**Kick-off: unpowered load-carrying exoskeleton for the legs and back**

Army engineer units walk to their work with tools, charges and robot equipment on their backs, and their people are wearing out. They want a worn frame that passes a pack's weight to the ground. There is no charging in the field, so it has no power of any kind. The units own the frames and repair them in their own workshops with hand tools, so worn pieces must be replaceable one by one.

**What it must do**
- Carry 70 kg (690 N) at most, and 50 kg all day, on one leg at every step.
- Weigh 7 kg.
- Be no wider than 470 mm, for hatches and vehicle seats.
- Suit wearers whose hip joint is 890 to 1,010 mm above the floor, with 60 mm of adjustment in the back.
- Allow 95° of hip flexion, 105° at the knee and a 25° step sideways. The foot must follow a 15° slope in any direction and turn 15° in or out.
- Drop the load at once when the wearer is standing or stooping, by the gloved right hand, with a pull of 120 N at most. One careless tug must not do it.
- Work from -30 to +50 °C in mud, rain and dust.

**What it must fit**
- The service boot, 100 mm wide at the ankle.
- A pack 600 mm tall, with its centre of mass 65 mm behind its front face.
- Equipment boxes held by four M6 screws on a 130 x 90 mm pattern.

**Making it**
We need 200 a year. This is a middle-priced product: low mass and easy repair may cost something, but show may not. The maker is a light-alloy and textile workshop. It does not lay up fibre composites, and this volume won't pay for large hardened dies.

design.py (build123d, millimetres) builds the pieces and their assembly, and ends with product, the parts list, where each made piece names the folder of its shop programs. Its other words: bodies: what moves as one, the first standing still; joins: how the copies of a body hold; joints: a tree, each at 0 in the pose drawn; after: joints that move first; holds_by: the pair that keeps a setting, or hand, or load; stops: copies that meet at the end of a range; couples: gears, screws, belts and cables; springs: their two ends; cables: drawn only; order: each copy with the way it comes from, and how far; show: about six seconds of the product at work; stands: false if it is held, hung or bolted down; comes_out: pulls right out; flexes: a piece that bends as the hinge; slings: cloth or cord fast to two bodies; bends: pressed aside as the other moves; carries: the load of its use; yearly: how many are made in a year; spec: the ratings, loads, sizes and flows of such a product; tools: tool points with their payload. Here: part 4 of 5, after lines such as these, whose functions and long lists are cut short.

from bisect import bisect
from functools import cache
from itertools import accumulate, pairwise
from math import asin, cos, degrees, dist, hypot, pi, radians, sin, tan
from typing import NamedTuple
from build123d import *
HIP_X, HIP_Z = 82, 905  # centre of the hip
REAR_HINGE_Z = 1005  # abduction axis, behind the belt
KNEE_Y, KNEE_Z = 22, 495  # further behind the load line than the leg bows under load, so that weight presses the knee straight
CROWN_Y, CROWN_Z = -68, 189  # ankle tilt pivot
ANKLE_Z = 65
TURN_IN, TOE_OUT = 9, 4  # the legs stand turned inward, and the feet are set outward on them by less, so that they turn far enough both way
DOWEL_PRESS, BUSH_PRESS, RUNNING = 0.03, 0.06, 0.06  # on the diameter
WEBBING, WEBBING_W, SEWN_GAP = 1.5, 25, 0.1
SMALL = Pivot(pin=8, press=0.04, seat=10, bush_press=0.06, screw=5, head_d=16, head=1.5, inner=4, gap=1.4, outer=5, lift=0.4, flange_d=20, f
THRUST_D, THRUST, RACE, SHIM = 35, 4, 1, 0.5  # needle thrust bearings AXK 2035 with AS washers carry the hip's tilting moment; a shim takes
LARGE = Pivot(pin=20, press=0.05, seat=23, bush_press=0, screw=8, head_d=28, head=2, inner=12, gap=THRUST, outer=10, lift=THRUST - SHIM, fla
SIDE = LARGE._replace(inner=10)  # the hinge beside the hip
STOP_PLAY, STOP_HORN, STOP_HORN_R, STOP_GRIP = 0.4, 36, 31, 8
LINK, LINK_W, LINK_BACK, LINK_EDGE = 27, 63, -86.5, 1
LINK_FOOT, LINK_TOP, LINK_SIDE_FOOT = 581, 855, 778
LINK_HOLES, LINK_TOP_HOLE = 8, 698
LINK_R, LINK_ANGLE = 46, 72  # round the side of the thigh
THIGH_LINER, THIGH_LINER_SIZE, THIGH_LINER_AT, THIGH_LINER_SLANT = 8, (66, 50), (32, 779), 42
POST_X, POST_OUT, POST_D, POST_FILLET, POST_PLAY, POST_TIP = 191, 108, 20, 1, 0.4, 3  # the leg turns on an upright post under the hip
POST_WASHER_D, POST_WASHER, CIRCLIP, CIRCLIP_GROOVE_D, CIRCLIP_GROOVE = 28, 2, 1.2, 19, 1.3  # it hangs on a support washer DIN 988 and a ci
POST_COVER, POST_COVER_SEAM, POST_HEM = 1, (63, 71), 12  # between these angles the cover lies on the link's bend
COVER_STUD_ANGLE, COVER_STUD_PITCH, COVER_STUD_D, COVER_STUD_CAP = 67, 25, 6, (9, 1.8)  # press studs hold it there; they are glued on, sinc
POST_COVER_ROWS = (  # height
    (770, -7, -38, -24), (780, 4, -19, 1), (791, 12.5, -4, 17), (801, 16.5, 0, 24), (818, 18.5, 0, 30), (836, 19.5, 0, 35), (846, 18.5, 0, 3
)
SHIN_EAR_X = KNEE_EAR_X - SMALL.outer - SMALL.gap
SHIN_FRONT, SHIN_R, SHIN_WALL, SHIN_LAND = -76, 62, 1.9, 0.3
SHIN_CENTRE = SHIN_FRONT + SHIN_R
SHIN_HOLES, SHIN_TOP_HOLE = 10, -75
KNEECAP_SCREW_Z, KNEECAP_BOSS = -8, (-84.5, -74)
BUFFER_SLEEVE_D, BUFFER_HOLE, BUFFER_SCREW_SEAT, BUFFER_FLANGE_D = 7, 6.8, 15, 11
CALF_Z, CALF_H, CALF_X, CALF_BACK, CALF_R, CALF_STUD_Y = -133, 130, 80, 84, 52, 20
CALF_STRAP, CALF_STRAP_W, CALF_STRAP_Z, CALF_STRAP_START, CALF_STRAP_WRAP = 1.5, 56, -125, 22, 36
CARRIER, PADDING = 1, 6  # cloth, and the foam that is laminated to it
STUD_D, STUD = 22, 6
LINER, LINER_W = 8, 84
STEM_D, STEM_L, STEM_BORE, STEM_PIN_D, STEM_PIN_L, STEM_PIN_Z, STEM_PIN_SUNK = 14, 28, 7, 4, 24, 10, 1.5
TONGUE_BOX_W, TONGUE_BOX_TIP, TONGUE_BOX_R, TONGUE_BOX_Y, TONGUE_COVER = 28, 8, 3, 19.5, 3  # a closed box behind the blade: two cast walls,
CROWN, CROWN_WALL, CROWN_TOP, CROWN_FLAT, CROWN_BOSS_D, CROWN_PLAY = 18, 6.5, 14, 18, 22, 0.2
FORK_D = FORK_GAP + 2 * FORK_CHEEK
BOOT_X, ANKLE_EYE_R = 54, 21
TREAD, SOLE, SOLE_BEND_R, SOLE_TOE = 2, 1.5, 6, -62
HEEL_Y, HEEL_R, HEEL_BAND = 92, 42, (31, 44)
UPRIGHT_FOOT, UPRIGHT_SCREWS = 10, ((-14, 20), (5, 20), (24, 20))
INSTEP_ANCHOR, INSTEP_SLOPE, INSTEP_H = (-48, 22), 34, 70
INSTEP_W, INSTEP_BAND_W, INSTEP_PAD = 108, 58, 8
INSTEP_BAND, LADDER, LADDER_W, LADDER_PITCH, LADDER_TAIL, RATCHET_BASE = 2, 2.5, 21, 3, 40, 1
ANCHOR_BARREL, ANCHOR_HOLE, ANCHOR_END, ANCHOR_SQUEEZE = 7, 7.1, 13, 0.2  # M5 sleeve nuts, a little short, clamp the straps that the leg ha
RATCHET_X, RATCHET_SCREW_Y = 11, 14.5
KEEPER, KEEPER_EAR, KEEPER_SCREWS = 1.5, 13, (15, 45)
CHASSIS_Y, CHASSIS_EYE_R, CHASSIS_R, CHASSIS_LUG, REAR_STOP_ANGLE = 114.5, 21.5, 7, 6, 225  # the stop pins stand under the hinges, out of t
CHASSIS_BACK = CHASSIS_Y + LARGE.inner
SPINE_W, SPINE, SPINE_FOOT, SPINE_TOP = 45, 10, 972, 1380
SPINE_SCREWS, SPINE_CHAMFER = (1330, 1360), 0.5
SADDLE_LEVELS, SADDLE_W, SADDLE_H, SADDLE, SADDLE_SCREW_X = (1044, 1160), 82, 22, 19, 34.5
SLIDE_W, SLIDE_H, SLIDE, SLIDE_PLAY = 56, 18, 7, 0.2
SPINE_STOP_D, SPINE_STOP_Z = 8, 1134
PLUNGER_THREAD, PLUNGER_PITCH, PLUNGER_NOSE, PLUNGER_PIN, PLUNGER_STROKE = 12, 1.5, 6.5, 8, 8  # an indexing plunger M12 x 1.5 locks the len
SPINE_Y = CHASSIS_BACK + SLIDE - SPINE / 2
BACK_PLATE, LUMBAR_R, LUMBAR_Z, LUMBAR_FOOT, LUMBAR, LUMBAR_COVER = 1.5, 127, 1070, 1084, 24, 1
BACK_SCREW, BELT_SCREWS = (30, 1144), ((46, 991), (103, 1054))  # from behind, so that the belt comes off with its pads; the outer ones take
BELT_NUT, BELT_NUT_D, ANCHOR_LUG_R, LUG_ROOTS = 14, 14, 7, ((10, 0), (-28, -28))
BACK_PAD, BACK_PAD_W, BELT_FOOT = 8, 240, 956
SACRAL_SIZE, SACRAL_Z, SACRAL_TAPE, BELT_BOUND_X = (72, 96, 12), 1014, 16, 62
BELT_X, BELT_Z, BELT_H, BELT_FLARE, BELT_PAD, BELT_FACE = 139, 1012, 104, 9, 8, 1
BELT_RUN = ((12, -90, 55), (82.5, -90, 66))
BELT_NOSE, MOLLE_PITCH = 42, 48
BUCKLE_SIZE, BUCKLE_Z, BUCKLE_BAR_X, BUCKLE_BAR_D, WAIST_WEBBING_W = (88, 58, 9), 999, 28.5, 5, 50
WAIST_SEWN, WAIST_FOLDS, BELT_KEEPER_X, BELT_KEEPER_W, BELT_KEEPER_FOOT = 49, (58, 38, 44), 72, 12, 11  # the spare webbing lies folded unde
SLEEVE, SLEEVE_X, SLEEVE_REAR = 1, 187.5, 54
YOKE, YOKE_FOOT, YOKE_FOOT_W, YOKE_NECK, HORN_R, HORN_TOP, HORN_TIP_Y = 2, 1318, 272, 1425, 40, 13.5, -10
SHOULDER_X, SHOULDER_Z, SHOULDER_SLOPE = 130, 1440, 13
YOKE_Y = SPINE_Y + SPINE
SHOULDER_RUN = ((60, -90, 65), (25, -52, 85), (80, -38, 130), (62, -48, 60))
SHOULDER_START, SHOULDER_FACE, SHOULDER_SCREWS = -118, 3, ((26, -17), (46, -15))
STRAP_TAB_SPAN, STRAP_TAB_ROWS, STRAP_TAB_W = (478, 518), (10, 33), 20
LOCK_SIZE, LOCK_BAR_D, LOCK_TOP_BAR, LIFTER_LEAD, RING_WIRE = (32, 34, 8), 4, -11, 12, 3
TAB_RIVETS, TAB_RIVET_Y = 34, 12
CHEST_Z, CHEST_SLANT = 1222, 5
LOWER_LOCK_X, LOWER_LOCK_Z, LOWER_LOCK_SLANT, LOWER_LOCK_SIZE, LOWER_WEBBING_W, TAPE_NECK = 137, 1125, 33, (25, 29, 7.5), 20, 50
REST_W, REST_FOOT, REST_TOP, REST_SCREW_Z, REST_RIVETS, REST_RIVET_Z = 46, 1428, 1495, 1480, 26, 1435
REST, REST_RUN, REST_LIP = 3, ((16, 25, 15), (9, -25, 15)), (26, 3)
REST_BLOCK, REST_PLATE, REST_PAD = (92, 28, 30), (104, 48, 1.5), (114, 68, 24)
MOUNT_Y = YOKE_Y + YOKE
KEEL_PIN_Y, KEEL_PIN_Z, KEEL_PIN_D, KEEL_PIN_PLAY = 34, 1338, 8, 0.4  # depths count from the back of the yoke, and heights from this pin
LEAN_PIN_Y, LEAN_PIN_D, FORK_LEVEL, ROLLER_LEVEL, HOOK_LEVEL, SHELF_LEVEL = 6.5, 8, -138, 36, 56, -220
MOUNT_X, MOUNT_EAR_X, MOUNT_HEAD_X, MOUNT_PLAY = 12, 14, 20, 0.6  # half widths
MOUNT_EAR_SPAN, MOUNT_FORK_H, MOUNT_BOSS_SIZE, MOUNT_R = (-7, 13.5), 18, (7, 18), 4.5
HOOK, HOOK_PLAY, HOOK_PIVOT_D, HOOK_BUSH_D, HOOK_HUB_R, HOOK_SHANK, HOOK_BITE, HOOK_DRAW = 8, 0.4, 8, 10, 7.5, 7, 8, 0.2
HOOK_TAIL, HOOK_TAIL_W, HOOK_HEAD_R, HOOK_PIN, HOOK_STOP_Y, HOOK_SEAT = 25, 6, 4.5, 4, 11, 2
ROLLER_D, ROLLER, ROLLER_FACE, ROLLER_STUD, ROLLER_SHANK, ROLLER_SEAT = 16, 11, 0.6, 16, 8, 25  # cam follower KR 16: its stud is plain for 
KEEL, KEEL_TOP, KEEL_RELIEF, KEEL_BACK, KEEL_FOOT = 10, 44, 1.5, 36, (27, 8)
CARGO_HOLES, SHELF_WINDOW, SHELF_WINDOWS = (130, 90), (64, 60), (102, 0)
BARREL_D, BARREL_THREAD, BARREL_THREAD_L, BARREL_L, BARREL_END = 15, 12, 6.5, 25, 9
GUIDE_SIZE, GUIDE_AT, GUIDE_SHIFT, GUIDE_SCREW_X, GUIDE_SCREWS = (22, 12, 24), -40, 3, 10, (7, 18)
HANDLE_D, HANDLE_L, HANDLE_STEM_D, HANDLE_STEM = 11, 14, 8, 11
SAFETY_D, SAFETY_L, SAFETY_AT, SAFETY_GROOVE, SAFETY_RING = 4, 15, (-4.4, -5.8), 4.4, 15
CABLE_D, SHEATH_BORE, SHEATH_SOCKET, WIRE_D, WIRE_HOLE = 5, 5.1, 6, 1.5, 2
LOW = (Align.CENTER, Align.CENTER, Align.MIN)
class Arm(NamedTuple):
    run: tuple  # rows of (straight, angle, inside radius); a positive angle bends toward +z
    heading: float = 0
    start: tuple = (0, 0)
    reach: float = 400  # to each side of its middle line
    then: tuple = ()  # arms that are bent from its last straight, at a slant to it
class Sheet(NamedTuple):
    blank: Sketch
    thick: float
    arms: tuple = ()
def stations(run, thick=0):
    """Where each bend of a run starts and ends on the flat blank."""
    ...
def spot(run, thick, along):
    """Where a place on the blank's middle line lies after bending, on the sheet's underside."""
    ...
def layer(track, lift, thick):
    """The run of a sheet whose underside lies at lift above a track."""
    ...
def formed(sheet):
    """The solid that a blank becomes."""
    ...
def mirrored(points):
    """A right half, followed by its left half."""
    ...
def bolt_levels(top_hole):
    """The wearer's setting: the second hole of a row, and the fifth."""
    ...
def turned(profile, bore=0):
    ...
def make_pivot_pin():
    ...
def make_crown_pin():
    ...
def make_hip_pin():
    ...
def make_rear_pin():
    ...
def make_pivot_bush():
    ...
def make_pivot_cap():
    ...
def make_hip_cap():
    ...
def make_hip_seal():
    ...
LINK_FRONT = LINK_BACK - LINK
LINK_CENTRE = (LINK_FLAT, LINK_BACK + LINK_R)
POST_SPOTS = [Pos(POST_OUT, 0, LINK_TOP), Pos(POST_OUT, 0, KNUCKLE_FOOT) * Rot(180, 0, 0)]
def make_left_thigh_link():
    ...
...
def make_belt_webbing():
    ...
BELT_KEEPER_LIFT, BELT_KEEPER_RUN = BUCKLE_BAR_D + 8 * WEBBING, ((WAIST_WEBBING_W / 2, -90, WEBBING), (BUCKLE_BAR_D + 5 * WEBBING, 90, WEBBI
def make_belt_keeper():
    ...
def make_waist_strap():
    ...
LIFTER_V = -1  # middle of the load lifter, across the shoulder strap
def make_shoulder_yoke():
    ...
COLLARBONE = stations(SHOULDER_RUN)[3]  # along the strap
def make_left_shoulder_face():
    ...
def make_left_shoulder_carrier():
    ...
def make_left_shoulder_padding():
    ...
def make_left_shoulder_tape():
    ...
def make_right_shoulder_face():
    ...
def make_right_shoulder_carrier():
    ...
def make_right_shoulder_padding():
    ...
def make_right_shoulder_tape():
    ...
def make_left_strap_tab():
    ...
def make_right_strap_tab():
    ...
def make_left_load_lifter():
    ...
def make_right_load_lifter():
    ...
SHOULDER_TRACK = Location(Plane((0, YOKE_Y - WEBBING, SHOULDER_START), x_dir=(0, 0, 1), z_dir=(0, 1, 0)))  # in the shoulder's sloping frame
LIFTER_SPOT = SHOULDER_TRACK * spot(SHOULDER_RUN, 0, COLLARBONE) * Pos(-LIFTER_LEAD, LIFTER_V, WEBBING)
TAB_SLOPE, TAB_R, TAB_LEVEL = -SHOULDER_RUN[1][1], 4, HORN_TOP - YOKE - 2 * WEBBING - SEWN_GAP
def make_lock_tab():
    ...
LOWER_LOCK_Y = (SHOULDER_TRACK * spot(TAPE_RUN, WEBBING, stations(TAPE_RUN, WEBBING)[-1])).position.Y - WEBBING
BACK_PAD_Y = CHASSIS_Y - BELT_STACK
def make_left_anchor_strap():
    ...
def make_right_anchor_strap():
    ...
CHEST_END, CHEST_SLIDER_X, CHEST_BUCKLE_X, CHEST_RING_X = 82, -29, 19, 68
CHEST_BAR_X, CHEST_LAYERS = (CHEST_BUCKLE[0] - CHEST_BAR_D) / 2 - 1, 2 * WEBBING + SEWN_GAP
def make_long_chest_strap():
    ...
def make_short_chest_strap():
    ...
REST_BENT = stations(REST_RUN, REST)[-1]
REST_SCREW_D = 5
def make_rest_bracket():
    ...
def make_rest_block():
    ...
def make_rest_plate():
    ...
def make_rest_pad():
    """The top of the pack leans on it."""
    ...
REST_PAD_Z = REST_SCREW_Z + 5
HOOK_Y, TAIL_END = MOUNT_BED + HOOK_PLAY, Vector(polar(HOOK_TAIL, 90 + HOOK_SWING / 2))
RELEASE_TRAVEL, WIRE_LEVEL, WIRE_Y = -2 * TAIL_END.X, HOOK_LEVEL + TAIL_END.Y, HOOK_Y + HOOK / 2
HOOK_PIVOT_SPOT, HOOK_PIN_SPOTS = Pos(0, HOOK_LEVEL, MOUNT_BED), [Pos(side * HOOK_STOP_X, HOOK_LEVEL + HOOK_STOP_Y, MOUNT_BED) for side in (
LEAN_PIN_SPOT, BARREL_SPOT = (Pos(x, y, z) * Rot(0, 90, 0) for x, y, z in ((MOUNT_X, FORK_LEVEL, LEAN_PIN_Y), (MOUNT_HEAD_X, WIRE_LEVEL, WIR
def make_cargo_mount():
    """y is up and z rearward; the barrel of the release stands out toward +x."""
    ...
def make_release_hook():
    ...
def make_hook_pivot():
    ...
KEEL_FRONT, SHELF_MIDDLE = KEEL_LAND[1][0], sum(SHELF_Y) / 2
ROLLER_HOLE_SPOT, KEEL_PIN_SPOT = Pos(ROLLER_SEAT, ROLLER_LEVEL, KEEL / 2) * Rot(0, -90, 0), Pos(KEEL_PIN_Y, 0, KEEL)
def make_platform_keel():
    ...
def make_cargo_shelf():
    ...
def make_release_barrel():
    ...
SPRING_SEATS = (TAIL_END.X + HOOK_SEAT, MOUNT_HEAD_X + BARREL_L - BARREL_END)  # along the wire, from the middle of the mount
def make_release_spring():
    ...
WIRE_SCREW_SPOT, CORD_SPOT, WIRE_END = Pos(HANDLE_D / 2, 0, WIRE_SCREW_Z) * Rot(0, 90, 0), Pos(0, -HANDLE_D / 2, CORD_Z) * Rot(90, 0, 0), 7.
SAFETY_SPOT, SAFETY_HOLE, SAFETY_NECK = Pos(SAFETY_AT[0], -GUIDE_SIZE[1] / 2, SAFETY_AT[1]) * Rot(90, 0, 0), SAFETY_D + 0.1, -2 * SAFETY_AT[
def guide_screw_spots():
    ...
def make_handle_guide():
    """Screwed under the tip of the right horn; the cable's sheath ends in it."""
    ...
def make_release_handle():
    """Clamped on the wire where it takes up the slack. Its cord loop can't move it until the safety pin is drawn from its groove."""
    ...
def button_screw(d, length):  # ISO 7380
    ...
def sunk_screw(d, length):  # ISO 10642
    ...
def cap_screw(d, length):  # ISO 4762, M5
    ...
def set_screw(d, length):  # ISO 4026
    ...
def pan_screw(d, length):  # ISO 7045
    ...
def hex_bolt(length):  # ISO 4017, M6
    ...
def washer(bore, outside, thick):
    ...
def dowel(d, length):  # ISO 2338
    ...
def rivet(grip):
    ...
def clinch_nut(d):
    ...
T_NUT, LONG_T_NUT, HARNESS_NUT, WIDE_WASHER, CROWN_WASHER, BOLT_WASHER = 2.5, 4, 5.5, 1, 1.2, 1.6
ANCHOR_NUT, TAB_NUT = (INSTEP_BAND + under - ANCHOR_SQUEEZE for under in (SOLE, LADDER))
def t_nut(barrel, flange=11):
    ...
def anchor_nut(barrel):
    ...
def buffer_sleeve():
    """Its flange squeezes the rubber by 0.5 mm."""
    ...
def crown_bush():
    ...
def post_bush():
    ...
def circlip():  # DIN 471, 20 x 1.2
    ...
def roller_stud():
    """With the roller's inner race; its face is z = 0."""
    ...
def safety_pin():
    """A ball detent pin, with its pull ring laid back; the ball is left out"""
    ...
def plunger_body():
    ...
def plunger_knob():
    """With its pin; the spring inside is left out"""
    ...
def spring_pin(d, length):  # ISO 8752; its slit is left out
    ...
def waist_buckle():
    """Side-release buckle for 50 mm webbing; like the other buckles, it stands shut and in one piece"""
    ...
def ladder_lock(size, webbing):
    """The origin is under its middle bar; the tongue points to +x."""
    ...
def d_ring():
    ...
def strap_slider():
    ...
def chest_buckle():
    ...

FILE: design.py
def ratchet_buckle():
    """Its base lies on z = 0, and the ladder strap runs through it along x."""
    with BuildPart() as ratchet:
        Box(26, 2 * RATCHET_SCREW_Y + 7, 9, align=LOW)
        fillet(ratchet.edges().filter_by(Axis.Y).group_by(Axis.Z)[-1], 4)
        with Locations((0, 0, RATCHET_BASE)):
            Box(40, LADDER_W + 1, 20, align=LOW, mode=Mode.SUBTRACT)
        with Locations((-6, 0, 8)):  # pawl
            Cylinder(3.5, LADDER_W + 4, rotation=(90, 0, 0))
        with Locations(Pos(8, 0, 10) * Rot(0, -8, 0)):  # lever
            Box(19, LADDER_W + 7, 3)
        with GridLocations(0, 2 * RATCHET_SCREW_Y, 1, 2):
            Cylinder(2, 6, align=LOW, mode=Mode.SUBTRACT)
    return ratchet.part


def ladder_strap():
    """Toothed right along its tail, so that it latches over a boot 30 mm higher than drawn."""
    out, back = (layer(track, LADDER_LIFT, LADDER) for track in (INSTEP_OUT[:1], INSTEP_IN[:1]))
    screw, tip = stations(back, LADDER)[-1] + TAB_SCREW, stations(out, LADDER)[-1] + LADDER_TAIL
    with BuildSketch() as blank:
        with Locations((-screw - LADDER_W / 2, 0)):
            RectangleRounded(screw + LADDER_W / 2 + tip, LADDER_W, 8, align=(Align.MIN, Align.CENTER))
        with Locations((-screw, 0)):
            Circle(ANCHOR_HOLE / 2, mode=Mode.SUBTRACT)
    with BuildPart(mode=Mode.PRIVATE) as notch:  # the pawl bears on its steep flank
        with BuildSketch(Plane.XZ):
            Polygon((1, LADDER - 1), (1, LADDER + 1), (-3.4, LADDER + 1), align=None)
        extrude(amount=LADDER_W / 2 - 2, both=True)
    with BuildPart() as ladder:
        add(formed(Sheet(blank.sketch, LADDER, (Arm(out), Arm(back, 180)))))
        half_turn = Rot(0, 0, 180)
        with Locations([spot(out, LADDER, at) if at >= 0 else half_turn * spot(back, LADDER, -at) * half_turn for at in range(-10 * LADDER_PITCH, int(tip) - 5, LADDER_PITCH)]):
            add(notch.part, mode=Mode.SUBTRACT)
    return ladder.part


def cable_sleeve():
    return turned([(5, -13), (7, -10), (7, 10), (5, 13)], CABLE_D)


def cover_stud():
    """A press stud, shut and in one piece; its foot is z = 0."""
    neck, lift, (cap_d, cap) = COVER_STUD_D / 2, POST_COVER + CARRIER, COVER_STUD_CAP
    return turned([(neck, 0), (neck, lift), (cap_d / 2, lift), (cap_d / 2, lift + cap - 0.8), (cap_d / 2 - 1, lift + cap)])


# ================================================================ where everything lies: the left side first, then the right
def twins(*places):
    """Left and right, for pieces that are symmetric about their own x = 0."""
    return [*places, *(opposite(place) * Rot(0, 0, 180) for place in places)]


def lifted(places, z, x=0):
    return [place * Pos(x, 0, z) for place in places]


def flipped(places, z=0):
    return [place * Pos(0, 0, z) * Rot(180, 0, 0) for place in places]


def rear_spot(y, z):
    return Location(Plane((0, y, z), x_dir=(-1, 0, 0), z_dir=(0, 1, 0)))


def along(origin, x_dir, z_dir):
    return Location(Plane(origin, x_dir, z_dir))


LEG = Pos(POST_X, 0, 0) * Rot(0, 0, -TURN_IN) * Pos(-POST_OUT, 0, 0)
KNEE = LEG * Pos(0, 0, KNEE_Z)
HIP_LINK = Pos(POST_X, 0, HIP_Z)
CROWN_AT = LEG * Pos(0, CROWN_Y, CROWN_Z) * Rot(0, 0, TOE_OUT)
FOOT = CROWN_AT * Pos(0, -CROWN_Y, -CROWN_Z)
ANKLE = FOOT * Pos(0, 0, ANKLE_Z)
INSTEP = FOOT * Pos(0, *INSTEP_ANCHOR) * Rot(INSTEP_SLOPE, 0, 0) * Pos(0, 0, INSTEP_H)
SHOULDER = Pos(SHOULDER_X, 0, SHOULDER_Z) * Rot(0, SHOULDER_SLOPE, 0)
STRAP = SHOULDER * SHOULDER_TRACK
LOCK_TAB = SHOULDER * along((LIFTER_V, TAB_RIVET_Y, TAB_LEVEL), (0, -1, 0), (0, 0, 1))
LOWER_LOCK = front_spot(LOWER_LOCK_Y, LOWER_LOCK_Z) * Pos(LOWER_LOCK_X, 0) * Rot(0, 0, LOWER_LOCK_SLANT - 90)
CHEST = front_spot((STRAP * spot(SHOULDER_RUN, 0, stations(SHOULDER_RUN)[5])).position.Y - WEBBING, CHEST_Z) * Rot(0, 0, CHEST_SLANT)
BELT = Pos(BELT_X, 0, BELT_Z) * Rot(0, -BELT_FLARE, 0) * along((-BELT_RUN[0][0] - BELT_RUN[0][2], BACK_PAD_Y, 0), (1, 0, 0), (0, 1, 0))
BELT_FRONT = (BELT * spot(BELT_RUN, 0, stations(BELT_RUN)[-1])).position.Y
REST_BRACKET = along((0, MOUNT_Y, REST_FOOT), (0, 0, 1), (0, -1, 0))
REST_Y = (REST_BRACKET * spot(REST_RUN, REST, REST_BENT)).position.Y
MOUNT_AT = rear_spot(MOUNT_Y, KEEL_PIN_Z)
KEEL_AT = along((-KEEL / 2, MOUNT_Y, KEEL_PIN_Z), (0, 1, 0), (1, 0, 0))
SHELF_AT = Pos(0, MOUNT_Y + SHELF_MIDDLE, KEEL_PIN_Z + SHELF_LEVEL)
HOOK_AT = MOUNT_AT * Pos(0, HOOK_LEVEL, HOOK_Y)
ROLLER_AT = MOUNT_AT * Pos(0, ROLLER_LEVEL, ROLLER_SEAT)
PLUNGER_AT = rear_spot(CHASSIS_BACK + SADDLE, SADDLE_LEVELS[0])
RELEASE = MOUNT_AT * BARREL_SPOT * Pos(0, 0, -MOUNT_HEAD_X)
HANDLE = opposite(SHOULDER * along((GUIDE_AT, HORN_TIP_Y, HORN_TOP - YOKE - GUIDE_SIZE[1] / 2), (1, 0, 0), (0, -1, 0)))
CABLE_SLEEVE = Location(Plane((-63, YOKE_Y - 8.5, 1446), z_dir=(-0.55, -0.65, 0.5)))

# pivots: two at each knee and ankle, and the rear hinge and the side hinge of each hip
KNEE_SPOTS = [KNEE * place for place in side_spots(SHIN_EAR_X - SMALL.inner, KNEE_Y)]
ANKLE_SPOTS = [ANKLE * place for place in side_spots(BOOT_X)]
SMALL_PIVOTS = both(*KNEE_SPOTS, *ANKLE_SPOTS)
STOP_L = 10
REAR_SPOT, SIDE_SPOT = along((HIP_X, CHASSIS_Y, REAR_HINGE_Z), (REAR_STOP.X - HIP_X, 0, REAR_STOP.Y), (0, 1, 0)), along((POST_X + BLADE_BACK, 0, HIP_Z), (0, 0, -1), (1, 0, 0))
LARGE_PIVOTS = both(REAR_SPOT * Pos(0, 0, LARGE.inner), SIDE_SPOT * Pos(0, 0, SIDE.inner))  # on the inner link's outer face
HIP_STACK = LARGE.outer + 2 * THRUST
THRUST_SPOTS = [seat for place in LARGE_PIVOTS for seat in (place, *flipped([place], HIP_STACK))]  # looking at the pelvic arm
CROWN_PIVOTS = both(CROWN_AT * rear_spot(-FORK_D / 2, 0))
ROW_SPOTS = [LEG * front_spot(LINK_FRONT, z) for z in bolt_levels(LINK_TOP_HOLE)] + [KNEE * front_spot(SHIN_FRONT + SHIN_LAND, z) for z in bolt_levels(SHIN_TOP_HOLE)]
SHIN_BOLTS_Z = sum(bolt_levels(SHIN_TOP_HOLE)) / 2
TONGUE_AT = LEG * Pos(0, CROWN_Y, TONGUE_Z)
CALF_HALVES = both(*(KNEE * place for place in both(rear_spot(CALF_BACK, CALF_Z))))
STUD_SPOT = KNEE * side_spots(CALF_X + CALF_STRAP, CALF_STUD_Y, CALF_STRAP_Z)[0]  # the inner strap is sewn on, so that nothing stands out toward the other leg
CALF_STRAP_SPOT = Pos(0, SHIN_CENTRE, 0) * Rot(0, 0, CALF_STRAP_START) * front_spot(-SHIN_R, CALF_STRAP_Z) * Pos(-CALF_STRAP_RUN[0][0], 0, 0)
STRAP_SPOTS = [KNEE * strap_screw_spot(z, side) * Pos(0, 0, CALF_STRAP) for side in (1, -1) for z in STRAP_LEVELS[:2]]
KEEPER_SPOTS = [INSTEP * KEEPER_SPOT * Pos(x * KEEPER_SCREWS[0] / 2, y * KEEPER_SCREWS[1] / 2, INSTEP_BAND + KEEPER) for x in (-1, 1) for y in (-1, 1)]
ANCHOR_SPOTS = [FOOT * place for place in side_spots(SOLE_X + INSTEP_BAND, *INSTEP_ANCHOR)]
BACK_SPOTS = [rear_spot(CHASSIS_BACK, z) * Pos(x, 0, 0) for x, z in mirrored([BACK_SCREW])]
BELT_SPOTS = [(rear_spot(CHASSIS_Y + CHASSIS_LUG, z) * Pos(-side * x, 0, 0), seat) for x, z, seat in NUT_SEATS[1:] for side in (1, -1)]
# where soft parts are screwed, the barrel of a T-nut takes the screw's pull
TAB_CLAMP = INSTEP * TAB_SPOT * Pos(0, 0, TAB_LIFT + INSTEP_BAND)
KNEECAP_SPOT = KNEE * front_spot(KNEECAP_BOSS[0], KNEECAP_SCREW_Z)
HARNESS_SPOTS = [STRAP * Pos(*screw, WEBBING) for screw in SHOULDER_SCREWS]

HANDED = {
    "thigh link": LEG,
    "link cover": LEG * front_spot(LINK_BACK, HIP_Z),
    "ankle fork": CROWN_AT,
    "thigh liner": LEG * front_spot(LINK_BACK + THIGH_LINER, THIGH_LINER_AT[1]) * Pos(THIGH_LINER_AT[0], 0, 0),
    "post cover": HIP_LINK,
    "pelvic arm": Pos(HIP_X, 0, 0) * front_spot(ARM_Y + LARGE.outer, REAR_HINGE_Z),
    "shoulder face": STRAP * Pos(0, 0, -SHOULDER_FACE),
    "shoulder carrier": STRAP * Pos(0, 0, -SHOULDER_FACE - CARRIER),
    "shoulder padding": STRAP * Pos(0, 0, -SHOULDER_FACE - CARRIER - PADDING),
    "shoulder tape": STRAP,
    "strap tab": STRAP * spot(SHOULDER_RUN, 0, STRAP_TAB_SPAN[0]) * Pos(0, 0, WEBBING),
    "load lifter": SHOULDER * LIFTER_SPOT,
    "anchor strap": LOWER_LOCK * Pos(0, 0, -WEBBING),
}
SLEEVES = [Pos(side * SLEEVE_X, 0, HIP_Z) for side in (1, -1)]
PLACES = {
    **{f"{hand} {name}": [place] for name, left in HANDED.items() for hand, place in zip(("Left", "Right"), both(left))},
    # pelvis
    "Waist chassis": [front_spot(CHASSIS_BACK, REAR_HINGE_Z)],
    "Spine saddle": [front_spot(CHASSIS_BACK, z) for z in SADDLE_LEVELS],
    "Saddle screw": [rear_spot(CHASSIS_BACK + SADDLE - SADDLE_SPOT, z) * Pos(side * SADDLE_SCREW_X, 0, 0) for z in SADDLE_LEVELS for side in (-1, 1)],
    "Slide liner": [rear_spot(CHASSIS_BACK, z) for z in SADDLE_LEVELS] + [front_spot(CHASSIS_BACK + 2 * SLIDE, z) for z in SADDLE_LEVELS],
    "Spine stop": [rear_spot(CHASSIS_BACK - STOP_GRIP + 1, SPINE_STOP_Z)],
    "Plunger body": [PLUNGER_AT],
    "Plunger knob": [PLUNGER_AT],
    "Back plate": [front_spot(CHASSIS_Y, LUMBAR_Z)],
    "Back plate nut": lifted(BACK_SPOTS, -LARGE.inner - BACK_PLATE),
    "Back plate screw": BACK_SPOTS,
    "Belt nut": [place * Pos(0, 0, seat - CHASSIS_LUG - BELT_NUT) for place, seat in BELT_SPOTS],
    "Belt screw": [place for place, _ in BELT_SPOTS],
    "Lumbar foam": [front_spot(CHASSIS_Y - BACK_PLATE, LUMBAR_Z)],
    "Lumbar cover": [front_spot(CHASSIS_Y - BACK_PLATE, LUMBAR_Z)],
    "Back pad": [front_spot(CHASSIS_Y - BACK_PLATE, BELT_FOOT)],
    "Belt back": [front_spot(BACK_PAD_Y + CARRIER, BELT_FOOT)],
    "Belt binding": [front_spot(BACK_PAD_Y, BELT_FOOT)],
    "Sacral pad": [front_spot(BACK_PAD_Y, SACRAL_Z)],
    "Belt wing": both(BELT * Pos(0, 0, -BELT_FACE - BELT_PAD)),
    "Belt face": both(BELT * Pos(0, 0, -BELT_FACE)),

    "Belt webbing": both(*(BELT * spot(BELT_RUN, 0, stations(BELT_RUN)[1]) * Pos(0, side * MOLLE_PITCH / 2, 0) for side in (-1, 1))),
    "Waist strap": both(Pos(BUCKLE_BAR_X, 0, 0) * front_spot(BELT_FRONT, BUCKLE_Z)),
    "Belt keeper": both(Pos(BELT_KEEPER_X, 0, 0) * front_spot(BELT_FRONT - BELT_KEEPER_LIFT, BUCKLE_Z) * Rot(0, 0, 90)),
    "Waist buckle": [front_spot(BELT_FRONT - WEBBING, BUCKLE_Z)],
    # hips
    "Rear pin": both(REAR_SPOT),
    "Hip pin": both(SIDE_SPOT),
    "Hip stop": lifted(LARGE_PIVOTS, -STOP_GRIP, LARGE.stop_r),
    "Thrust race": THRUST_SPOTS,
    "Thrust bearing": lifted(THRUST_SPOTS, RACE),
    "Hip seal": THRUST_SPOTS,
    "Hip bush": lifted(LARGE_PIVOTS, THRUST),
    "Hip shim": lifted(LARGE_PIVOTS, HIP_STACK - SHIM),
    "Hip cap": lifted(LARGE_PIVOTS, HIP_STACK),
    "Hip cap screw": lifted(LARGE_PIVOTS, HIP_STACK + LARGE.cap),
    "Hip link": both(HIP_LINK),
    "Post bush": both(*(LEG * place for place in POST_SPOTS)),
    "Post washer": both(HIP_LINK * Pos(0, 0, POST_GROOVE_TOP)),
    "Post circlip": both(HIP_LINK * Pos(0, 0, POST_GROOVE_TOP - CIRCLIP) * Rot(0, 0, 180)),
    "Cover hem": both(LEG * Pos(*LINK_CENTRE) * Rot(0, 0, POST_COVER_SEAM[0]) * front_spot(-LINK_R - LINK - POST_COVER, (LINK_TOP + POST_COVER_ROWS[0][0]) / 2) * Pos(-1, 0, 0)),
    "Cover stud": both(*(LEG * place for place in cover_stud_spots())),
    "Sleeve half": SLEEVES,
    "Other sleeve half": SLEEVES,
    # legs
    "Knee shell": twins(KNEE),
    "Shin shell": twins(KNEE),
    "Length washer": both(*ROW_SPOTS),
    "Thigh bolt": both(*lifted(ROW_SPOTS[:2], BOLT_WASHER)),
    "Shin bolt": both(*lifted(ROW_SPOTS[2:], BOLT_WASHER)),
    "Pivot pin": SMALL_PIVOTS,
    "Pivot bush": lifted(SMALL_PIVOTS, SMALL.inner + SMALL.gap),
    "Pivot stop": both(*lifted(ANKLE_SPOTS, SMALL.length - SMALL.lift - STOP_L, SMALL.stop_r)),
    "Pivot cap": lifted(SMALL_PIVOTS, SMALL.length),
    "Pivot cap screw": lifted(SMALL_PIVOTS, SMALL.length + SMALL.cap),
    "Knee buffer": both(*(KNEE * place for place in both(BUFFER_SPOT))),
    "Buffer sleeve": both(*(KNEE * place for place in both(BUFFER_SPOT))),
    "Buffer screw": both(*(KNEE * place for place in both(BUFFER_SPOT * Pos(0, 0, BUFFER_SCREW_SEAT)))),
    "Knee liner": twins(KNEE * front_spot(KNEECAP_BOSS[1] + LINER, KNEECAP_SCREW_Z)),
    "Kneecap screw": both(KNEECAP_SPOT * Pos(0, 0, WIDE_WASHER)),
    "Shin liner": twins(KNEE * front_spot(CROWN_Y + TONGUE_BOX_Y + TONGUE_COVER + LINER, SHIN_BOLTS_Z - 17)),
    "Calf strap": both(*(KNEE * place for place in both(CALF_STRAP_SPOT))),
    "Calf carrier": lifted(CALF_HALVES, -CARRIER),
    "Calf padding": lifted(CALF_HALVES, -CARRIER - PADDING),
    "Calf closure": CALF_HALVES[::2],
    "Calf stud": both(STUD_SPOT),
    "Stud screw": both(STUD_SPOT * Pos(0, 0, STUD)),
    "Strap screw": both(*lifted(STRAP_SPOTS, WIDE_WASHER)),
    "Clamp screw": both(*lifted(KEEPER_SPOTS, WIDE_WASHER)),
    "Tab screw": both(TAB_CLAMP * Pos(0, 0, CROWN_WASHER)),
    "Tab nut": both(TAB_CLAMP * Pos(0, 0, -INSTEP_BAND - LADDER)),
    "Anchor screw": both(*lifted(ANCHOR_SPOTS, CROWN_WASHER)),
    "Anchor nut": both(*lifted(ANCHOR_SPOTS, -INSTEP_BAND - SOLE)),
    "Instep washer": both(*ANCHOR_SPOTS, TAB_CLAMP),
    "Wide washer": both(*KEEPER_SPOTS, *STRAP_SPOTS, KNEECAP_SPOT),
    "T-nut": both(*lifted(KEEPER_SPOTS, -KEEPER - INSTEP_BAND), STUD_SPOT * Pos(0, 0, -T_NUT)),
    "Long T-nut": both(KNEE * front_spot(KNEECAP_BOSS[1] + LONG_T_NUT, KNEECAP_SCREW_Z)),
    "Shin tongue": twins(TONGUE_AT),
    "Tongue cover": twins(TONGUE_AT * rear_spot(TONGUE_BOX_Y, 0)),
    "Stem pin": both(TONGUE_AT * STEM_PIN_SPOT * Pos(0, 0, -STEM_PIN_SUNK)),
    # ankles and feet
    "Crown pin": CROWN_PIVOTS,
    "Crown washer": lifted(CROWN_PIVOTS, FORK_D),
    "Crown screw, thread lock": lifted(CROWN_PIVOTS, FORK_D + CROWN_WASHER),
    "Crown bush": both(CROWN_AT * rear_spot(-CROWN / 2, 0), CROWN_AT * front_spot(CROWN / 2, 0)),
    "Ankle arch": twins(ANKLE),
    "Heel loop": twins(FOOT * rear_spot(HEEL_Y, 0)),
    "Upright screw, thread lock": both(*(FOOT * place for y, z in UPRIGHT_SCREWS for place in side_spots(SOLE_X, y, z)), *lifted([FOOT * rear_spot(HEEL_Y, 0) * place for place in HEEL_SCREW_SPOTS], SOLE)),
    "Boot platform": twins(FOOT * Pos(0, 0, TREAD)),
    "Tread": twins(FOOT),
    "Instep band": both(INSTEP),
    "Instep face": both(INSTEP * Pos(0, 0, -CARRIER)),
    "Instep padding": both(INSTEP * Pos(0, 0, -CARRIER - INSTEP_PAD)),
    "Ladder strap": both(INSTEP * Pos(0, 0, LADDER_LIFT)),
    "Ladder tab": both(INSTEP * TAB_SPOT * Pos(0, 0, TAB_LIFT)),
    "Ratchet buckle": both(INSTEP * Pos(RATCHET_X, 0, INSTEP_BAND)),
    "Ratchet screw": both(*flipped([INSTEP * Pos(RATCHET_X, side * RATCHET_SCREW_Y, 0) for side in (-1, 1)])),
    "Strap keeper": both(INSTEP * KEEPER_SPOT * Pos(0, 0, INSTEP_BAND + KEEPER_RISE)),
    # back
    "Spine plate": [along((0, YOKE_Y, SPINE_FOOT), (0, 0, 1), (0, -1, 0))],
    "Spine washer": [front_spot(SPINE_Y, z) for z in SPINE_SCREWS],
    "Spine screw": [front_spot(SPINE_Y - BOLT_WASHER, z) for z in SPINE_SCREWS],
    "Shoulder yoke": [front_spot(MOUNT_Y, YOKE_FOOT)],
    "Cargo mount": [MOUNT_AT],
    "Rest bracket": [REST_BRACKET],
    "Bracket screw": [front_spot(MOUNT_Y - REST, REST_RIVET_Z) * Pos(side * REST_RIVETS / 2, 0, 0) for side in (-1, 1)],
    "Rest block": [rear_spot(REST_Y, REST_SCREW_Z)],
    "Rest plate": [rear_spot(REST_Y + REST_BLOCK[2], REST_SCREW_Z)],
    "Rest nut": [rear_spot(REST_Y + REST_BLOCK[2] + REST_PLATE[2], REST_SCREW_Z)],
    "Rest pad": [rear_spot(REST_Y + REST_BLOCK[2] + REST_PLATE[2], REST_PAD_Z)],
    "Rest screw": [front_spot(REST_Y - REST, REST_SCREW_Z)],
    "Fork pin": flipped([MOUNT_AT * LEAN_PIN_SPOT]),
    "Hook pivot": [MOUNT_AT * HOOK_PIVOT_SPOT],
    "Hook pin": flipped([MOUNT_AT * place for place in HOOK_PIN_SPOTS], HOOK),
    "Platform keel": [KEEL_AT],
    "Keel pin": flipped([KEEL_AT * KEEL_PIN_SPOT], MOUNT_EAR_X - KEEL / 2),
    "Cargo shelf": [SHELF_AT],
    "Cargo nut": flipped([SHELF_AT * Pos(x * CARGO_HOLES[0] / 2, y * CARGO_HOLES[1] / 2, 0) for x in (-1, 1) for y in (-1, 1)]),
    "Roller stud": [ROLLER_AT],
    "Latch roller": lifted([ROLLER_AT], -ROLLER - ROLLER_FACE + 0.05),
    "Release hook": [HOOK_AT],
    "Hook bush": [HOOK_AT],
    "Wire stop": flipped([RELEASE], TAIL_END.X - HOOK_HEAD_R),
    "Release spring": lifted([RELEASE], SPRING_SEATS[0]),
    "Release barrel": [RELEASE * Pos(0, 0, MOUNT_HEAD_X)],
    "Handle guide": [HANDLE],
    "Guide screw": [HANDLE * place * Pos(0, 0, YOKE) for place in guide_screw_spots()],
    "Release handle": [HANDLE],
    "Safety pin": [HANDLE * SAFETY_SPOT],
    "Wire screw": [HANDLE * WIRE_SCREW_SPOT * Pos(0, 0, WIRE_D / 2 + 4 - HANDLE_D / 2)],
    "Cable sleeve": [CABLE_SLEEVE],
    # harness
    "Harness screw": both(*lifted(HARNESS_SPOTS, YOKE)),
    "Harness nut": both(*lifted(HARNESS_SPOTS, -HARNESS_NUT)),
    "Lock tab": both(LOCK_TAB),
    "Tab rivet": both(*(LOCK_TAB * Pos(0, side * TAB_RIVETS / 2, HORN_TOP - TAB_LEVEL) for side in (-1, 1))),
    "Ladder lock": both(SHOULDER * LIFTER_SPOT * Pos(0, 0, WEBBING)),
    "Lower ladder lock": both(LOWER_LOCK),
    "D-ring": [*both(STRAP * spot(SHOULDER_RUN, 0, COLLARBONE) * Pos(66, 3, WEBBING)), *(CHEST * Pos(side * CHEST_RING_X, 0, CHEST_LAYERS) for side in (-1, 1))],
    "Long chest strap": [CHEST * Pos(CHEST_BUCKLE_X - CHEST_BAR_X, 0)],
    "Short chest strap": [CHEST * Pos(CHEST_BUCKLE_X + CHEST_BAR_X, 0) * Rot(0, 0, 180)],
    "Strap slider": [CHEST * Pos(CHEST_SLIDER_X, 0, CHEST_LAYERS)],
    "Chest buckle": [CHEST * Pos(CHEST_BUCKLE_X, 0, WEBBING)],
}


def placed(name, piece):
    return [place * piece for place in PLACES[name]]


if __name__ == "__main__":
    assembly = Compound(children=[
        *placed("Waist chassis", make_waist_chassis()),  # Waist chassis
        *placed("Spine saddle", make_spine_saddle()),  # Spine saddle
        *placed("Saddle screw", cap_screw(5, 20)),  # Saddle screw
        *placed("Slide liner", make_slide_liner()),  # Slide liner
        *placed("Spine stop", dowel(SPINE_STOP_D, 16)),  # Spine stop
        *placed("Plunger body", plunger_body()),  # Plunger body
        *placed("Plunger knob", plunger_knob()),  # Plunger knob
        *placed("Back plate", make_back_plate()),  # Back plate
        *placed("Back plate nut", t_nut(LONG_T_NUT)),  # Back plate nut
        *placed("Back plate screw", button_screw(4, 14)),  # Back plate screw
        *placed("Belt nut", t_nut(BELT_NUT, BELT_NUT_D)),  # Belt nut
        *placed("Belt screw", button_screw(4, 14)),  # Belt screw
        *placed("Lumbar foam", make_lumbar_foam()),  # Lumbar foam
        *placed("Lumbar cover", make_lumbar_cover()),  # Lumbar cover
        *placed("Back pad", make_back_pad()),  # Back pad
        *placed("Belt back", make_belt_back()),  # Belt back
        *placed("Belt binding", make_belt_binding()),  # Belt binding
        *placed("Sacral pad", make_sacral_pad()),  # Sacral pad
        *placed("Belt wing", make_belt_wing()),  # Belt wing
        *placed("Belt face", make_belt_face()),  # Belt face
        *placed("Belt webbing", make_belt_webbing()),  # Belt webbing
        *placed("Waist strap", make_waist_strap()),  # Waist strap
        *placed("Belt keeper", make_belt_keeper()),  # Belt keeper
        *placed("Waist buckle", waist_buckle()),  # Waist buckle
        *placed("Rear pin", make_rear_pin()),  # Rear pin
        *placed("Hip pin", make_hip_pin()),  # Hip pin
        *placed("Hip stop", dowel(LARGE.stop_d, 20)),  # Hip stop
        *placed("Thrust race", washer(LARGE.pin, THRUST_D, RACE)),  # Thrust race
        *placed("Thrust bearing", washer(LARGE.pin + 0.1, THRUST_D, THRUST - RACE)),  # Thrust bearing
        *placed("Hip seal", make_hip_seal()),  # Hip seal
        *placed("Hip bush", washer(LARGE.pin + 0.02, LARGE.seat + BUSH_PRESS, LARGE.outer)),  # Hip bush
        *placed("Hip shim", washer(14, LARGE.pin - 0.1, SHIM)),  # Hip shim
        *placed("Hip cap", make_hip_cap()),  # Hip cap
        *placed("Hip cap screw", sunk_screw(8, 20)),  # Hip cap screw
        *placed("Hip link", make_hip_link()),  # Hip link
        *placed("Post bush", post_bush()),  # Post bush
        *placed("Post washer", washer(POST_D + 0.1, POST_WASHER_D, POST_WASHER)),  # Post washer
        *placed("Post circlip", circlip()),  # Post circlip
        *placed("Cover hem", make_cover_hem()),  # Cover hem
        *placed("Cover stud", cover_stud()),  # Cover stud
        *placed("Sleeve half", make_sleeve_half()),  # Sleeve half
        *placed("Other sleeve half", make_other_sleeve_half()),  # Other sleeve half
        *placed("Knee shell", make_knee_shell()),  # Knee shell
        *placed("Shin shell", make_shin_shell()),  # Shin shell
        *placed("Length washer", washer(6.4, 12, BOLT_WASHER)),  # Length washer
        *placed("Thigh bolt", hex_bolt(40)),  # Thigh bolt
        *placed("Shin bolt", hex_bolt(20)),  # Shin bolt
        *placed("Pivot pin", make_pivot_pin()),  # Pivot pin
        *placed("Pivot bush", make_pivot_bush()),  # Pivot bush
        *placed("Pivot stop", dowel(SMALL.stop_d, STOP_L)),  # Pivot stop
        *placed("Pivot cap", make_pivot_cap()),  # Pivot cap
        *placed("Pivot cap screw", sunk_screw(5, 12)),  # Pivot cap screw
        *placed("Knee buffer", make_knee_buffer()),  # Knee buffer
        *placed("Buffer sleeve", buffer_sleeve()),  # Buffer sleeve
        *placed("Buffer screw", pan_screw(4, 20)),  # Buffer screw
        *placed("Knee liner", make_knee_liner()),  # Knee liner
        *placed("Kneecap screw", button_screw(4, 16)),  # Kneecap screw
        *placed("Shin liner", make_shin_liner()),  # Shin liner
        *placed("Calf strap", make_calf_strap()),  # Calf strap
        *placed("Calf carrier", make_calf_carrier()),  # Calf carrier
        *placed("Calf padding", make_calf_padding()),  # Calf padding
        *placed("Calf closure", make_calf_closure()),  # Calf closure
        *placed("Calf stud", make_calf_stud()),  # Calf stud
        *placed("Stud screw", button_screw(4, 10)),  # Stud screw
        *placed("Strap screw", pan_screw(4, 8)),  # Strap screw
        *placed("Clamp screw", pan_screw(4, 6)),  # Clamp screw
        *placed("Tab screw", pan_screw(5, 6)),  # Tab screw
        *placed("Tab nut", anchor_nut(TAB_NUT)),  # Tab nut
        *placed("Anchor screw", button_screw(5, 6)),  # Anchor screw
        *placed("Anchor nut", anchor_nut(ANCHOR_NUT)),  # Anchor nut
        *placed("Instep washer", washer(5.3, 15, CROWN_WASHER)),  # Instep washer
        *placed("Wide washer", washer(4.3, 12, WIDE_WASHER)),  # Wide washer
        *placed("T-nut", t_nut(T_NUT)),  # T-nut
        *placed("Long T-nut", t_nut(LONG_T_NUT)),  # Long T-nut
        *placed("Shin tongue", make_shin_tongue()),  # Shin tongue
        *placed("Tongue cover", make_tongue_cover()),  # Tongue cover
        *placed("Stem pin", spring_pin(STEM_PIN_D, STEM_PIN_L)),  # Stem pin
        *placed("Crown pin", make_crown_pin()),  # Crown pin
        *placed("Crown washer", washer(5.3, 15, CROWN_WASHER)),  # Crown washer
        *placed("Crown screw, thread lock", button_screw(5, 12)),  # Crown screw, thread lock
        *placed("Crown bush", crown_bush()),  # Crown bush
        *placed("Ankle arch", make_ankle_arch()),  # Ankle arch
        *placed("Heel loop", make_heel_loop()),  # Heel loop
        *placed("Upright screw, thread lock", button_screw(4, 6)),  # Upright screw, thread lock
        *placed("Boot platform", make_boot_platform()),  # Boot platform
        *placed("Tread", make_tread()),  # Tread
        *placed("Instep band", make_instep_band()),  # Instep band
        *placed("Instep face", make_instep_face()),  # Instep face
        *placed("Instep padding", make_instep_padding()),  # Instep padding
        *placed("Ladder strap", ladder_strap()),  # Ladder strap
        *placed("Ladder tab", make_ladder_tab()),  # Ladder tab
        *placed("Ratchet buckle", ratchet_buckle()),  # Ratchet buckle
        *placed("Ratchet screw", button_screw(4, 6)),  # Ratchet screw
        *placed("Strap keeper", make_strap_keeper()),  # Strap keeper
        *placed("Spine plate", make_spine_plate()),  # Spine plate
        *placed("Spine washer", washer(6.4, 12, BOLT_WASHER)),  # Spine washer
        *placed("Spine screw", button_screw(6, 25)),  # Spine screw
        *placed("Shoulder yoke", make_shoulder_yoke()),  # Shoulder yoke
        *placed("Cargo mount", make_cargo_mount()),  # Cargo mount
        *placed("Rest bracket", make_rest_bracket()),  # Rest bracket
        *placed("Bracket screw", button_screw(4, 10)),  # Bracket screw
        *placed("Rest block", make_rest_block()),  # Rest block
        *placed("Rest plate", make_rest_plate()),  # Rest plate
        *placed("Rest nut", clinch_nut(REST_SCREW_D)),  # Rest nut
        *placed("Rest pad", make_rest_pad()),  # Rest pad
        *placed("Rest screw", button_screw(5, 40)),  # Rest screw
        *placed("Fork pin", dowel(LEAN_PIN_D, 2 * MOUNT_X)),  # Fork pin
        *placed("Hook pivot", make_hook_pivot()),  # Hook pivot
        *placed("Hook pin", dowel(HOOK_PIN, 18)),  # Hook pin
        *placed("Platform keel", make_platform_keel()),  # Platform keel
        *placed("Keel pin", dowel(KEEL_PIN_D, 2 * MOUNT_EAR_X)),  # Keel pin
        *placed("Cargo shelf", make_cargo_shelf()),  # Cargo shelf
        *placed("Cargo nut", clinch_nut(6)),  # Cargo nut
        *placed("Roller stud", roller_stud()),  # Roller stud
        *placed("Latch roller", washer(8.02, ROLLER_D, ROLLER - 0.1)),  # Latch roller
        *placed("Release hook", make_release_hook()),  # Release hook
        *placed("Hook bush", washer(HOOK_PIVOT_D + 0.02, HOOK_BUSH_D + 0.04, HOOK)),  # Hook bush
        *placed("Wire stop", washer(WIRE_D, 4.5, 5)),  # Wire stop
        *placed("Release spring", make_release_spring()),  # Release spring
        *placed("Release barrel", make_release_barrel()),  # Release barrel
        *placed("Handle guide", make_handle_guide()),  # Handle guide
        *placed("Guide screw", button_screw(4, 10)),  # Guide screw
        *placed("Release handle", make_release_handle()),  # Release handle
        *placed("Safety pin", safety_pin()),  # Safety pin
        *placed("Wire screw", set_screw(4, 4)),  # Wire screw
        *placed("Cable sleeve", cable_sleeve()),  # Cable sleeve
        *placed("Harness screw", button_screw(4, 8)),  # Harness screw
        *placed("Harness nut", t_nut(HARNESS_NUT, BELT_NUT_D)),  # Harness nut
        *placed("Lock tab", make_lock_tab()),  # Lock tab
        *placed("Tab rivet", rivet(2 * WEBBING + YOKE)),  # Tab rivet
        *placed("Ladder lock", ladder_lock(LOCK_SIZE, WEBBING_W)),  # Ladder lock
        *placed("Lower ladder lock", ladder_lock(LOWER_LOCK_SIZE, LOWER_WEBBING_W)),  # Lower ladder lock
        *placed("D-ring", d_ring()),  # D-ring
        *placed("Long chest strap", make_long_chest_strap()),  # Long chest strap
        *placed("Short chest strap", make_short_chest_strap()),  # Short chest strap
        *placed("Strap slider", strap_slider()),  # Strap slider
        *placed("Chest buckle", chest_buckle()),  # Chest buckle
        *placed("Left thigh link", make_left_thigh_link()),  # Left thigh link
        *placed("Right thigh link", make_right_thigh_link()),  # Right thigh link
        *placed("Left ankle fork", make_left_ankle_fork()),  # Left ankle fork
        *placed("Right ankle fork", make_right_ankle_fork()),  # Right ankle fork
        *placed("Left thigh liner", make_left_thigh_liner()),  # Left thigh liner
        *placed("Right thigh liner", make_right_thigh_liner()),  # Right thigh liner
        *placed("Left link cover", make_left_link_cover()),  # Left link cover
        *placed("Right link cover", make_right_link_cover()),  # Right link cover

        *placed("Left post cover", make_left_post_cover()),  # Left post cover
        *placed("Right post cover", make_right_post_cover()),  # Right post cover
        *placed("Left pelvic arm", make_left_pelvic_arm()),  # Left pelvic arm
        *placed("Right pelvic arm", make_right_pelvic_arm()),  # Right pelvic arm
        *placed("Left shoulder face", make_left_shoulder_face()),  # Left shoulder face
        *placed("Right shoulder face", make_right_shoulder_face()),  # Right shoulder face
        *placed("Left shoulder carrier", make_left_shoulder_carrier()),  # Left shoulder carrier
        *placed("Right shoulder carrier", make_right_shoulder_carrier()),  # Right shoulder carrier
        *placed("Left shoulder padding", make_left_shoulder_padding()),  # Left shoulder padding
        *placed("Right shoulder padding", make_right_shoulder_padding()),  # Right shoulder padding
        *placed("Left shoulder tape", make_left_shoulder_tape()),  # Left shoulder tape
        *placed("Right shoulder tape", make_right_shoulder_tape()),  # Right shoulder tape
        *placed("Left strap tab", make_left_strap_tab()),  # Left strap tab
        *placed("Right strap tab", make_right_strap_tab()),  # Right strap tab
        *placed("Left load lifter", make_left_load_lifter()),  # Left load lifter
        *placed("Right load lifter", make_right_load_lifter()),  # Right load lifter
        *placed("Left anchor strap", make_left_anchor_strap()),  # Left anchor strap
        *placed("Right anchor strap", make_right_anchor_strap()),  # Right anchor strap
    ])


# ================================================================ product
OLIVE, CLOTH, BOUND, MESH, TAPE_GREY, STRAP_GREEN = "#c6ccaa paint", "#b7bb9a fabric", "#b0b4a0 fabric", "#8f8e75 fabric", "#c2c5b4 fabric", "#aeac70 plastic"
BLACK, STEEL = "black plastic", "stainless steel"
A356, AL7075, AL6061, AL5052, INOX, ACETAL = "aluminium A356", "aluminium 7075-T6", "aluminium 6061-T6", "aluminium 5052-H32", "stainless steel 303", "acetal (POM)"
MADE = {  # foam with a fabric finish comes faced with cloth or mesh
    (A356, OLIVE): ["thigh link", "Knee shell", "Shin shell", "Shin tongue", "Ankle arch"],
    (AL7075, OLIVE): ["pelvic arm", "Spine plate", "Shoulder yoke", "Waist chassis", "Spine saddle", "Cargo mount", "Rest bracket", "Boot platform", "Pivot cap", "Hip cap"],
    (AL7075, "dark grey anodised aluminium"): ["Hip link", "Hip pin", "Rear pin"],
    (AL6061, OLIVE): ["link cover", "Tongue cover", "Platform keel", "Heel loop", "Release barrel", "Handle guide", "Calf stud"],
    (AL6061, "anodised aluminium"): ["Release handle"],
    (AL5052, OLIVE): ["Rest plate", "Cargo shelf"],
    ("alloy steel 42CrMo4", OLIVE): ["ankle fork"],
    (INOX, STEEL): ["Pivot pin", "Crown pin", "Hook pivot"],
    ("stainless steel 420", STEEL): ["Release hook"],
    ("stainless steel 304", STEEL): ["Release spring"],
    (ACETAL, BLACK): ["Pivot bush", "Slide liner"],
    ("felt", "dark grey fabric"): ["Hip seal"],
    (ACETAL, "#a3a586 plastic"): ["Rest block"],
    ("PP", STRAP_GREEN): ["Calf strap"],
    (ACETAL, STRAP_GREEN): ["Ladder tab"],
    (ACETAL, "#c3c7a2 plastic"): ["Instep band"],
    ("PP", "#c3c7a2 plastic"): ["Strap keeper"],
    ("ABS", "#b0b4a0 plastic"): ["Back plate"],
    ("rubber", "#e0d888 rubber"): ["Knee buffer"],
    ("rubber", "black rubber"): ["Tread"],
    ("foam", CLOTH): ["shoulder face"],
    ("foam", BOUND): ["thigh liner", "Knee liner", "Shin liner", "Belt wing", "Back pad", "Instep padding", "Lumbar foam"],
    ("foam", MESH): ["shoulder padding", "Calf padding", "Sacral pad", "Rest pad"],
    ("fabric", CLOTH): ["Sleeve half", "Other sleeve half", "post cover", "Cover hem", "Belt face", "Instep face"],
    ("fabric", "#9f9e86 fabric"): ["Lumbar cover"],
    ("fabric", BOUND): ["shoulder carrier", "Calf carrier", "Calf closure", "Belt back"],
    ("fabric", TAPE_GREY): ["shoulder tape", "load lifter", "anchor strap", "strap tab", "Belt binding", "Belt webbing", "Waist strap", "Belt keeper", "Long chest strap", "Short chest strap"],
    ("fabric", "black fabric"): ["Lock tab"],
}
STANDARD = {  # every screw goes in with thread lock, but for the thigh and shin bolts, which the wearer resets: they have a nylon patch
    "ISO4762 M5x20": ["Saddle screw"], "ISO10642 M8x20": ["Hip cap screw"], "ISO10642 M5x12": ["Pivot cap screw"],
    "ISO4017 M6x20": ["Shin bolt"], "ISO4017 M6x40": ["Thigh bolt"], "ISO7089 M6": ["Length washer", "Spine washer"], "ISO4026 M4x4": ["Wire screw"],
    "ISO7380 M4x6": ["Upright screw, thread lock", "Ratchet screw"], "ISO7380 M4x8": ["Harness screw"], "ISO7380 M4x10": ["Stud screw", "Guide screw", "Bracket screw"],
    "ISO7380 M4x14": ["Back plate screw", "Belt screw"], "ISO7380 M4x16": ["Kneecap screw"],
    "ISO7380 M5x6": ["Anchor screw"], "ISO7380 M5x12": ["Crown screw, thread lock"], "ISO7380 M5x40": ["Rest screw"], "ISO7380 M6x25": ["Spine screw"],
    "ISO7045 M4x6": ["Clamp screw"], "ISO7045 M4x8": ["Strap screw"], "ISO7045 M4x20": ["Buffer screw"], "ISO7045 M5x6": ["Tab screw"],
    "ISO2338 4x18": ["Hook pin"], "ISO2338 6x10": ["Pivot stop"], "ISO2338 8x16": ["Spine stop"], "ISO2338 8x20": ["Hip stop"], "ISO2338 8x24": ["Fork pin"], "ISO2338 8x28": ["Keel pin"],
    "CLINCH M5": ["Rest nut"], "CLINCH M6": ["Cargo nut"], "RIVET 4x5": ["Tab rivet"],
}
SIDES = ("left", "right")


def thread(d, pitch, start, end, male=False):
    return {"male": male, "d": d, "pitch": pitch, "from": list(start), "to": list(end)}


def steel_part(name, grams, **more):
    return {"bought": f"{name}, stainless", "material": "stainless steel 304", "finish": STEEL, "grams": grams, **more}


def rolling_part(name, grams, **more):
    return {"bought": name, "material": "bearing steel 100Cr6", "finish": "steel", "grams": grams, **more}


def plastic_part(name, grams):
    return {"bought": name, "material": ACETAL, "finish": BLACK, "grams": grams}


PIECES = {
    **{
        name: {"folder": name.lower().replace(" ", "_"), "material": material, "finish": finish}
        for (material, finish), kinds in MADE.items() for kind in kinds for name in ([f"Left {kind}", f"Right {kind}"] if kind in HANDED else [kind])
    },
    **{name: {"bought": size, "finish": STEEL} for size, names in STANDARD.items() for name in names},
    "Crown bush": {"bought": "flanged plain bearing 10 x 12 x 9, PTFE-lined bronze", "material": "phosphor bronze", "finish": "bronze", "grams": 3.5},
    "Hip bush": {"bought": "plain bearing 20 x 23 x 10, PTFE-filled polymer", "material": ACETAL, "finish": BLACK, "grams": 1.5},
    "Post bush": {"bought": "flanged plain bearing 20 x 23 x 11, PTFE-filled polymer", "material": ACETAL, "finish": BLACK, "grams": 2.2},
    "Hook bush": {"bought": "plain bearing 8 x 10 x 8, PTFE-lined bronze", "material": "phosphor bronze", "finish": "bronze", "grams": 1.7},
    **{name: rolling_part("needle roller thrust bearing AXK 2035 with two washers AS 2035", grams) for name, grams in (("Thrust race", 5), ("Thrust bearing", 10))},
    "Latch roller": rolling_part("needle roller cam follower KR 16, sealed", 10),
    "Roller stud": rolling_part("needle roller cam follower KR 16, sealed", 8, threads=[thread(6, 1, (0, 0, ROLLER_SHANK), (0, 0, ROLLER_STUD), male=True)]),
    "Plunger body": steel_part("indexing plunger M12 x 1.5, pin 8, with its spring", 13, threads=[thread(PLUNGER_THREAD, PLUNGER_PITCH, (0, 0, -PLUNGER_NOSE), (0, 0, 0), male=True)]),
    "Plunger knob": {**steel_part("indexing plunger M12 x 1.5, pin 8, with its spring", 16), "finish": BLACK},
    "Post washer": steel_part("support washer DIN 988 S 20 x 28 x 2", 4.7),
    "Post circlip": {**steel_part("circlip DIN 471 20 x 1.2", 1.3), "material": "stainless spring steel 301"},
    "Hip shim": steel_part("shim ring DIN 988 14 x 20 x 0.5", 0.6),
    "Cover stud": steel_part(f"press stud {COVER_STUD_CAP[0]} mm, with a cap and a foot to glue on", 1),
    "Safety pin": steel_part(f"ball detent pin {SAFETY_D} x {SAFETY_L} with pull ring", 3),
    "Wire stop": steel_part("swaged end stop for 1.5 mm wire rope", 0.5),
    **{name: steel_part(f"sleeve nut M4 x {barrel}, flange 14", grams, threads=[thread(4, 0.7, (0, 0, -1), (0, 0, barrel))]) for name, barrel, grams in (("Harness nut", HARNESS_NUT, 1.6), ("Belt nut", BELT_NUT, 2.3))},
    "Wide washer": steel_part("wide washer ISO 7093 M4", 0.8),
    **{name: steel_part("wide washer ISO 7093 M5", 1.4) for name in ("Crown washer", "Instep washer")},
    **{name: steel_part(f"sleeve nut M5 x {barrel:g}, flange 15", 2, threads=[thread(5, 0.8, (0, 0, -CROWN_WASHER), (0, 0, barrel))]) for name, barrel in (("Anchor nut", ANCHOR_NUT), ("Tab nut", TAB_NUT))},
    "Stem pin": steel_part(f"slotted spring pin ISO 8752 {STEM_PIN_D} x {STEM_PIN_L}", 1.3),
    "Buffer sleeve": steel_part(f"flanged spacer 4.3 x {BUFFER_SLEEVE_D} x {BUFFER_SCREW_SEAT}", 3.2),
    **{name: steel_part(f"T-nut M4 x {barrel}", 0.9, threads=[thread(4, 0.7, (0, 0, -1), (0, 0, barrel))]) for name, barrel in (("T-nut", T_NUT), ("Long T-nut", LONG_T_NUT), ("Back plate nut", LONG_T_NUT))},
    "Waist buckle": plastic_part("side-release buckle for 50 mm webbing", 34),
    "Chest buckle": plastic_part("side-release buckle for 25 mm webbing", 12),
    "Ladder lock": plastic_part("ladder lock for 25 mm webbing", 4),
    "Lower ladder lock": plastic_part("ladder lock for 20 mm webbing", 2.5),
    "Strap slider": plastic_part("slider for 25 mm webbing", 2),
    "D-ring": plastic_part("D-ring for 25 mm webbing", 2),
    "Cable sleeve": {"bought": "rubber chafe sleeve for 5 mm control cable", "material": "rubber", "finish": "black rubber", "grams": 4},
    "Ladder strap": {"bought": "toothed ladder strap 21 mm", "material": "TPU", "finish": "#6b7286 plastic", "grams": 7},
    "Ratchet buckle": {
        "bought": "ratchet buckle for 21 mm ladder strap", "material": AL6061, "finish": OLIVE, "grams": 16,
        "threads": [thread(4, 0.7, (0, y, 0), (0, y, 6)) for y in (-RATCHET_SCREW_Y, RATCHET_SCREW_Y)],
    },
}
PIECES["Hip cap screw"].update(material="alloy steel 42CrMo4", finish="zinc steel")  # class 10.9 with lubricated zinc flake, tightened to 28 N m: the hip's tilting moment pries the cap
PIECES["Release barrel"]["threads"] = [thread(BARREL_THREAD, 1, (0, 0, -BARREL_THREAD_L), (0, 0, -1.6), male=True)]
PIECES["Cargo mount"]["threads"] = [thread(BARREL_THREAD, 1, (MOUNT_HEAD_X, WIRE_LEVEL, WIRE_Y), (MOUNT_HEAD_X - MOUNT_BOSS_SIZE[0], WIRE_LEVEL, WIRE_Y))]
PIECES["Spine saddle"]["threads"] = [thread(PLUNGER_THREAD, PLUNGER_PITCH, (0, 0, -SADDLE), (0, 0, -2 * SLIDE))]
for thin in ("Calf strap", "Post circlip"):
    PIECES[thin]["flexible"] = True


def every(*names):
    return [f"{name}-{n + 1}" for name in names for n in range(len(PLACES[name]))]


def of(side, name):
    """The copies of a piece on one side."""
    if name in HANDED:
        return [f"{side.title()} {name}-1"]
    half = len(PLACES[name]) // 2
    return every(name)[half * SIDES.index(side):][:half]


def place_of(copy):
    name, number = copy.rsplit("-", 1)
    return PLACES[name][int(number) - 1]


def xyz(vector):
    return [round(v, 5) for v in vector]


def way(place, direction=(0, 0, 1)):
    return xyz((place * Pos(direction)).position - place.position)


def put(copies, direction=None, travel=30):
    """A step for each copy. It comes from this direction, or along its own axis: from above for 1 and from below for -1."""
    copies = [copies] if isinstance(copies, str) else copies
    if direction is None:
        return [{"put": [copy]} for copy in copies]
    return [{"put": [copy], "from": way(place_of(copy), (0, 0, direction)) if direction in (1, -1) else list(direction), "travel": travel} for copy in copies]


def laid_on(*copies):
    return [{"put": [copy], "in_place": "threaded"} for copy in copies]  # cloth, foam and straps are bent into place by hand


def together(copies, direction, travel):
    """The parts of one bought unit."""
    return [{**put(copies[0], direction, travel)[0], "put": copies}]


def group(name, steps, direction, travel, **more):
    return [{"group": name, "steps": steps}, {"put": [f"@{name}"], "from": list(direction), "travel": travel, **more}]


UP, DOWN, FRONT, REAR = (0, 0, 1), (0, 0, -1), (0, -1, 0), (0, 1, 0)
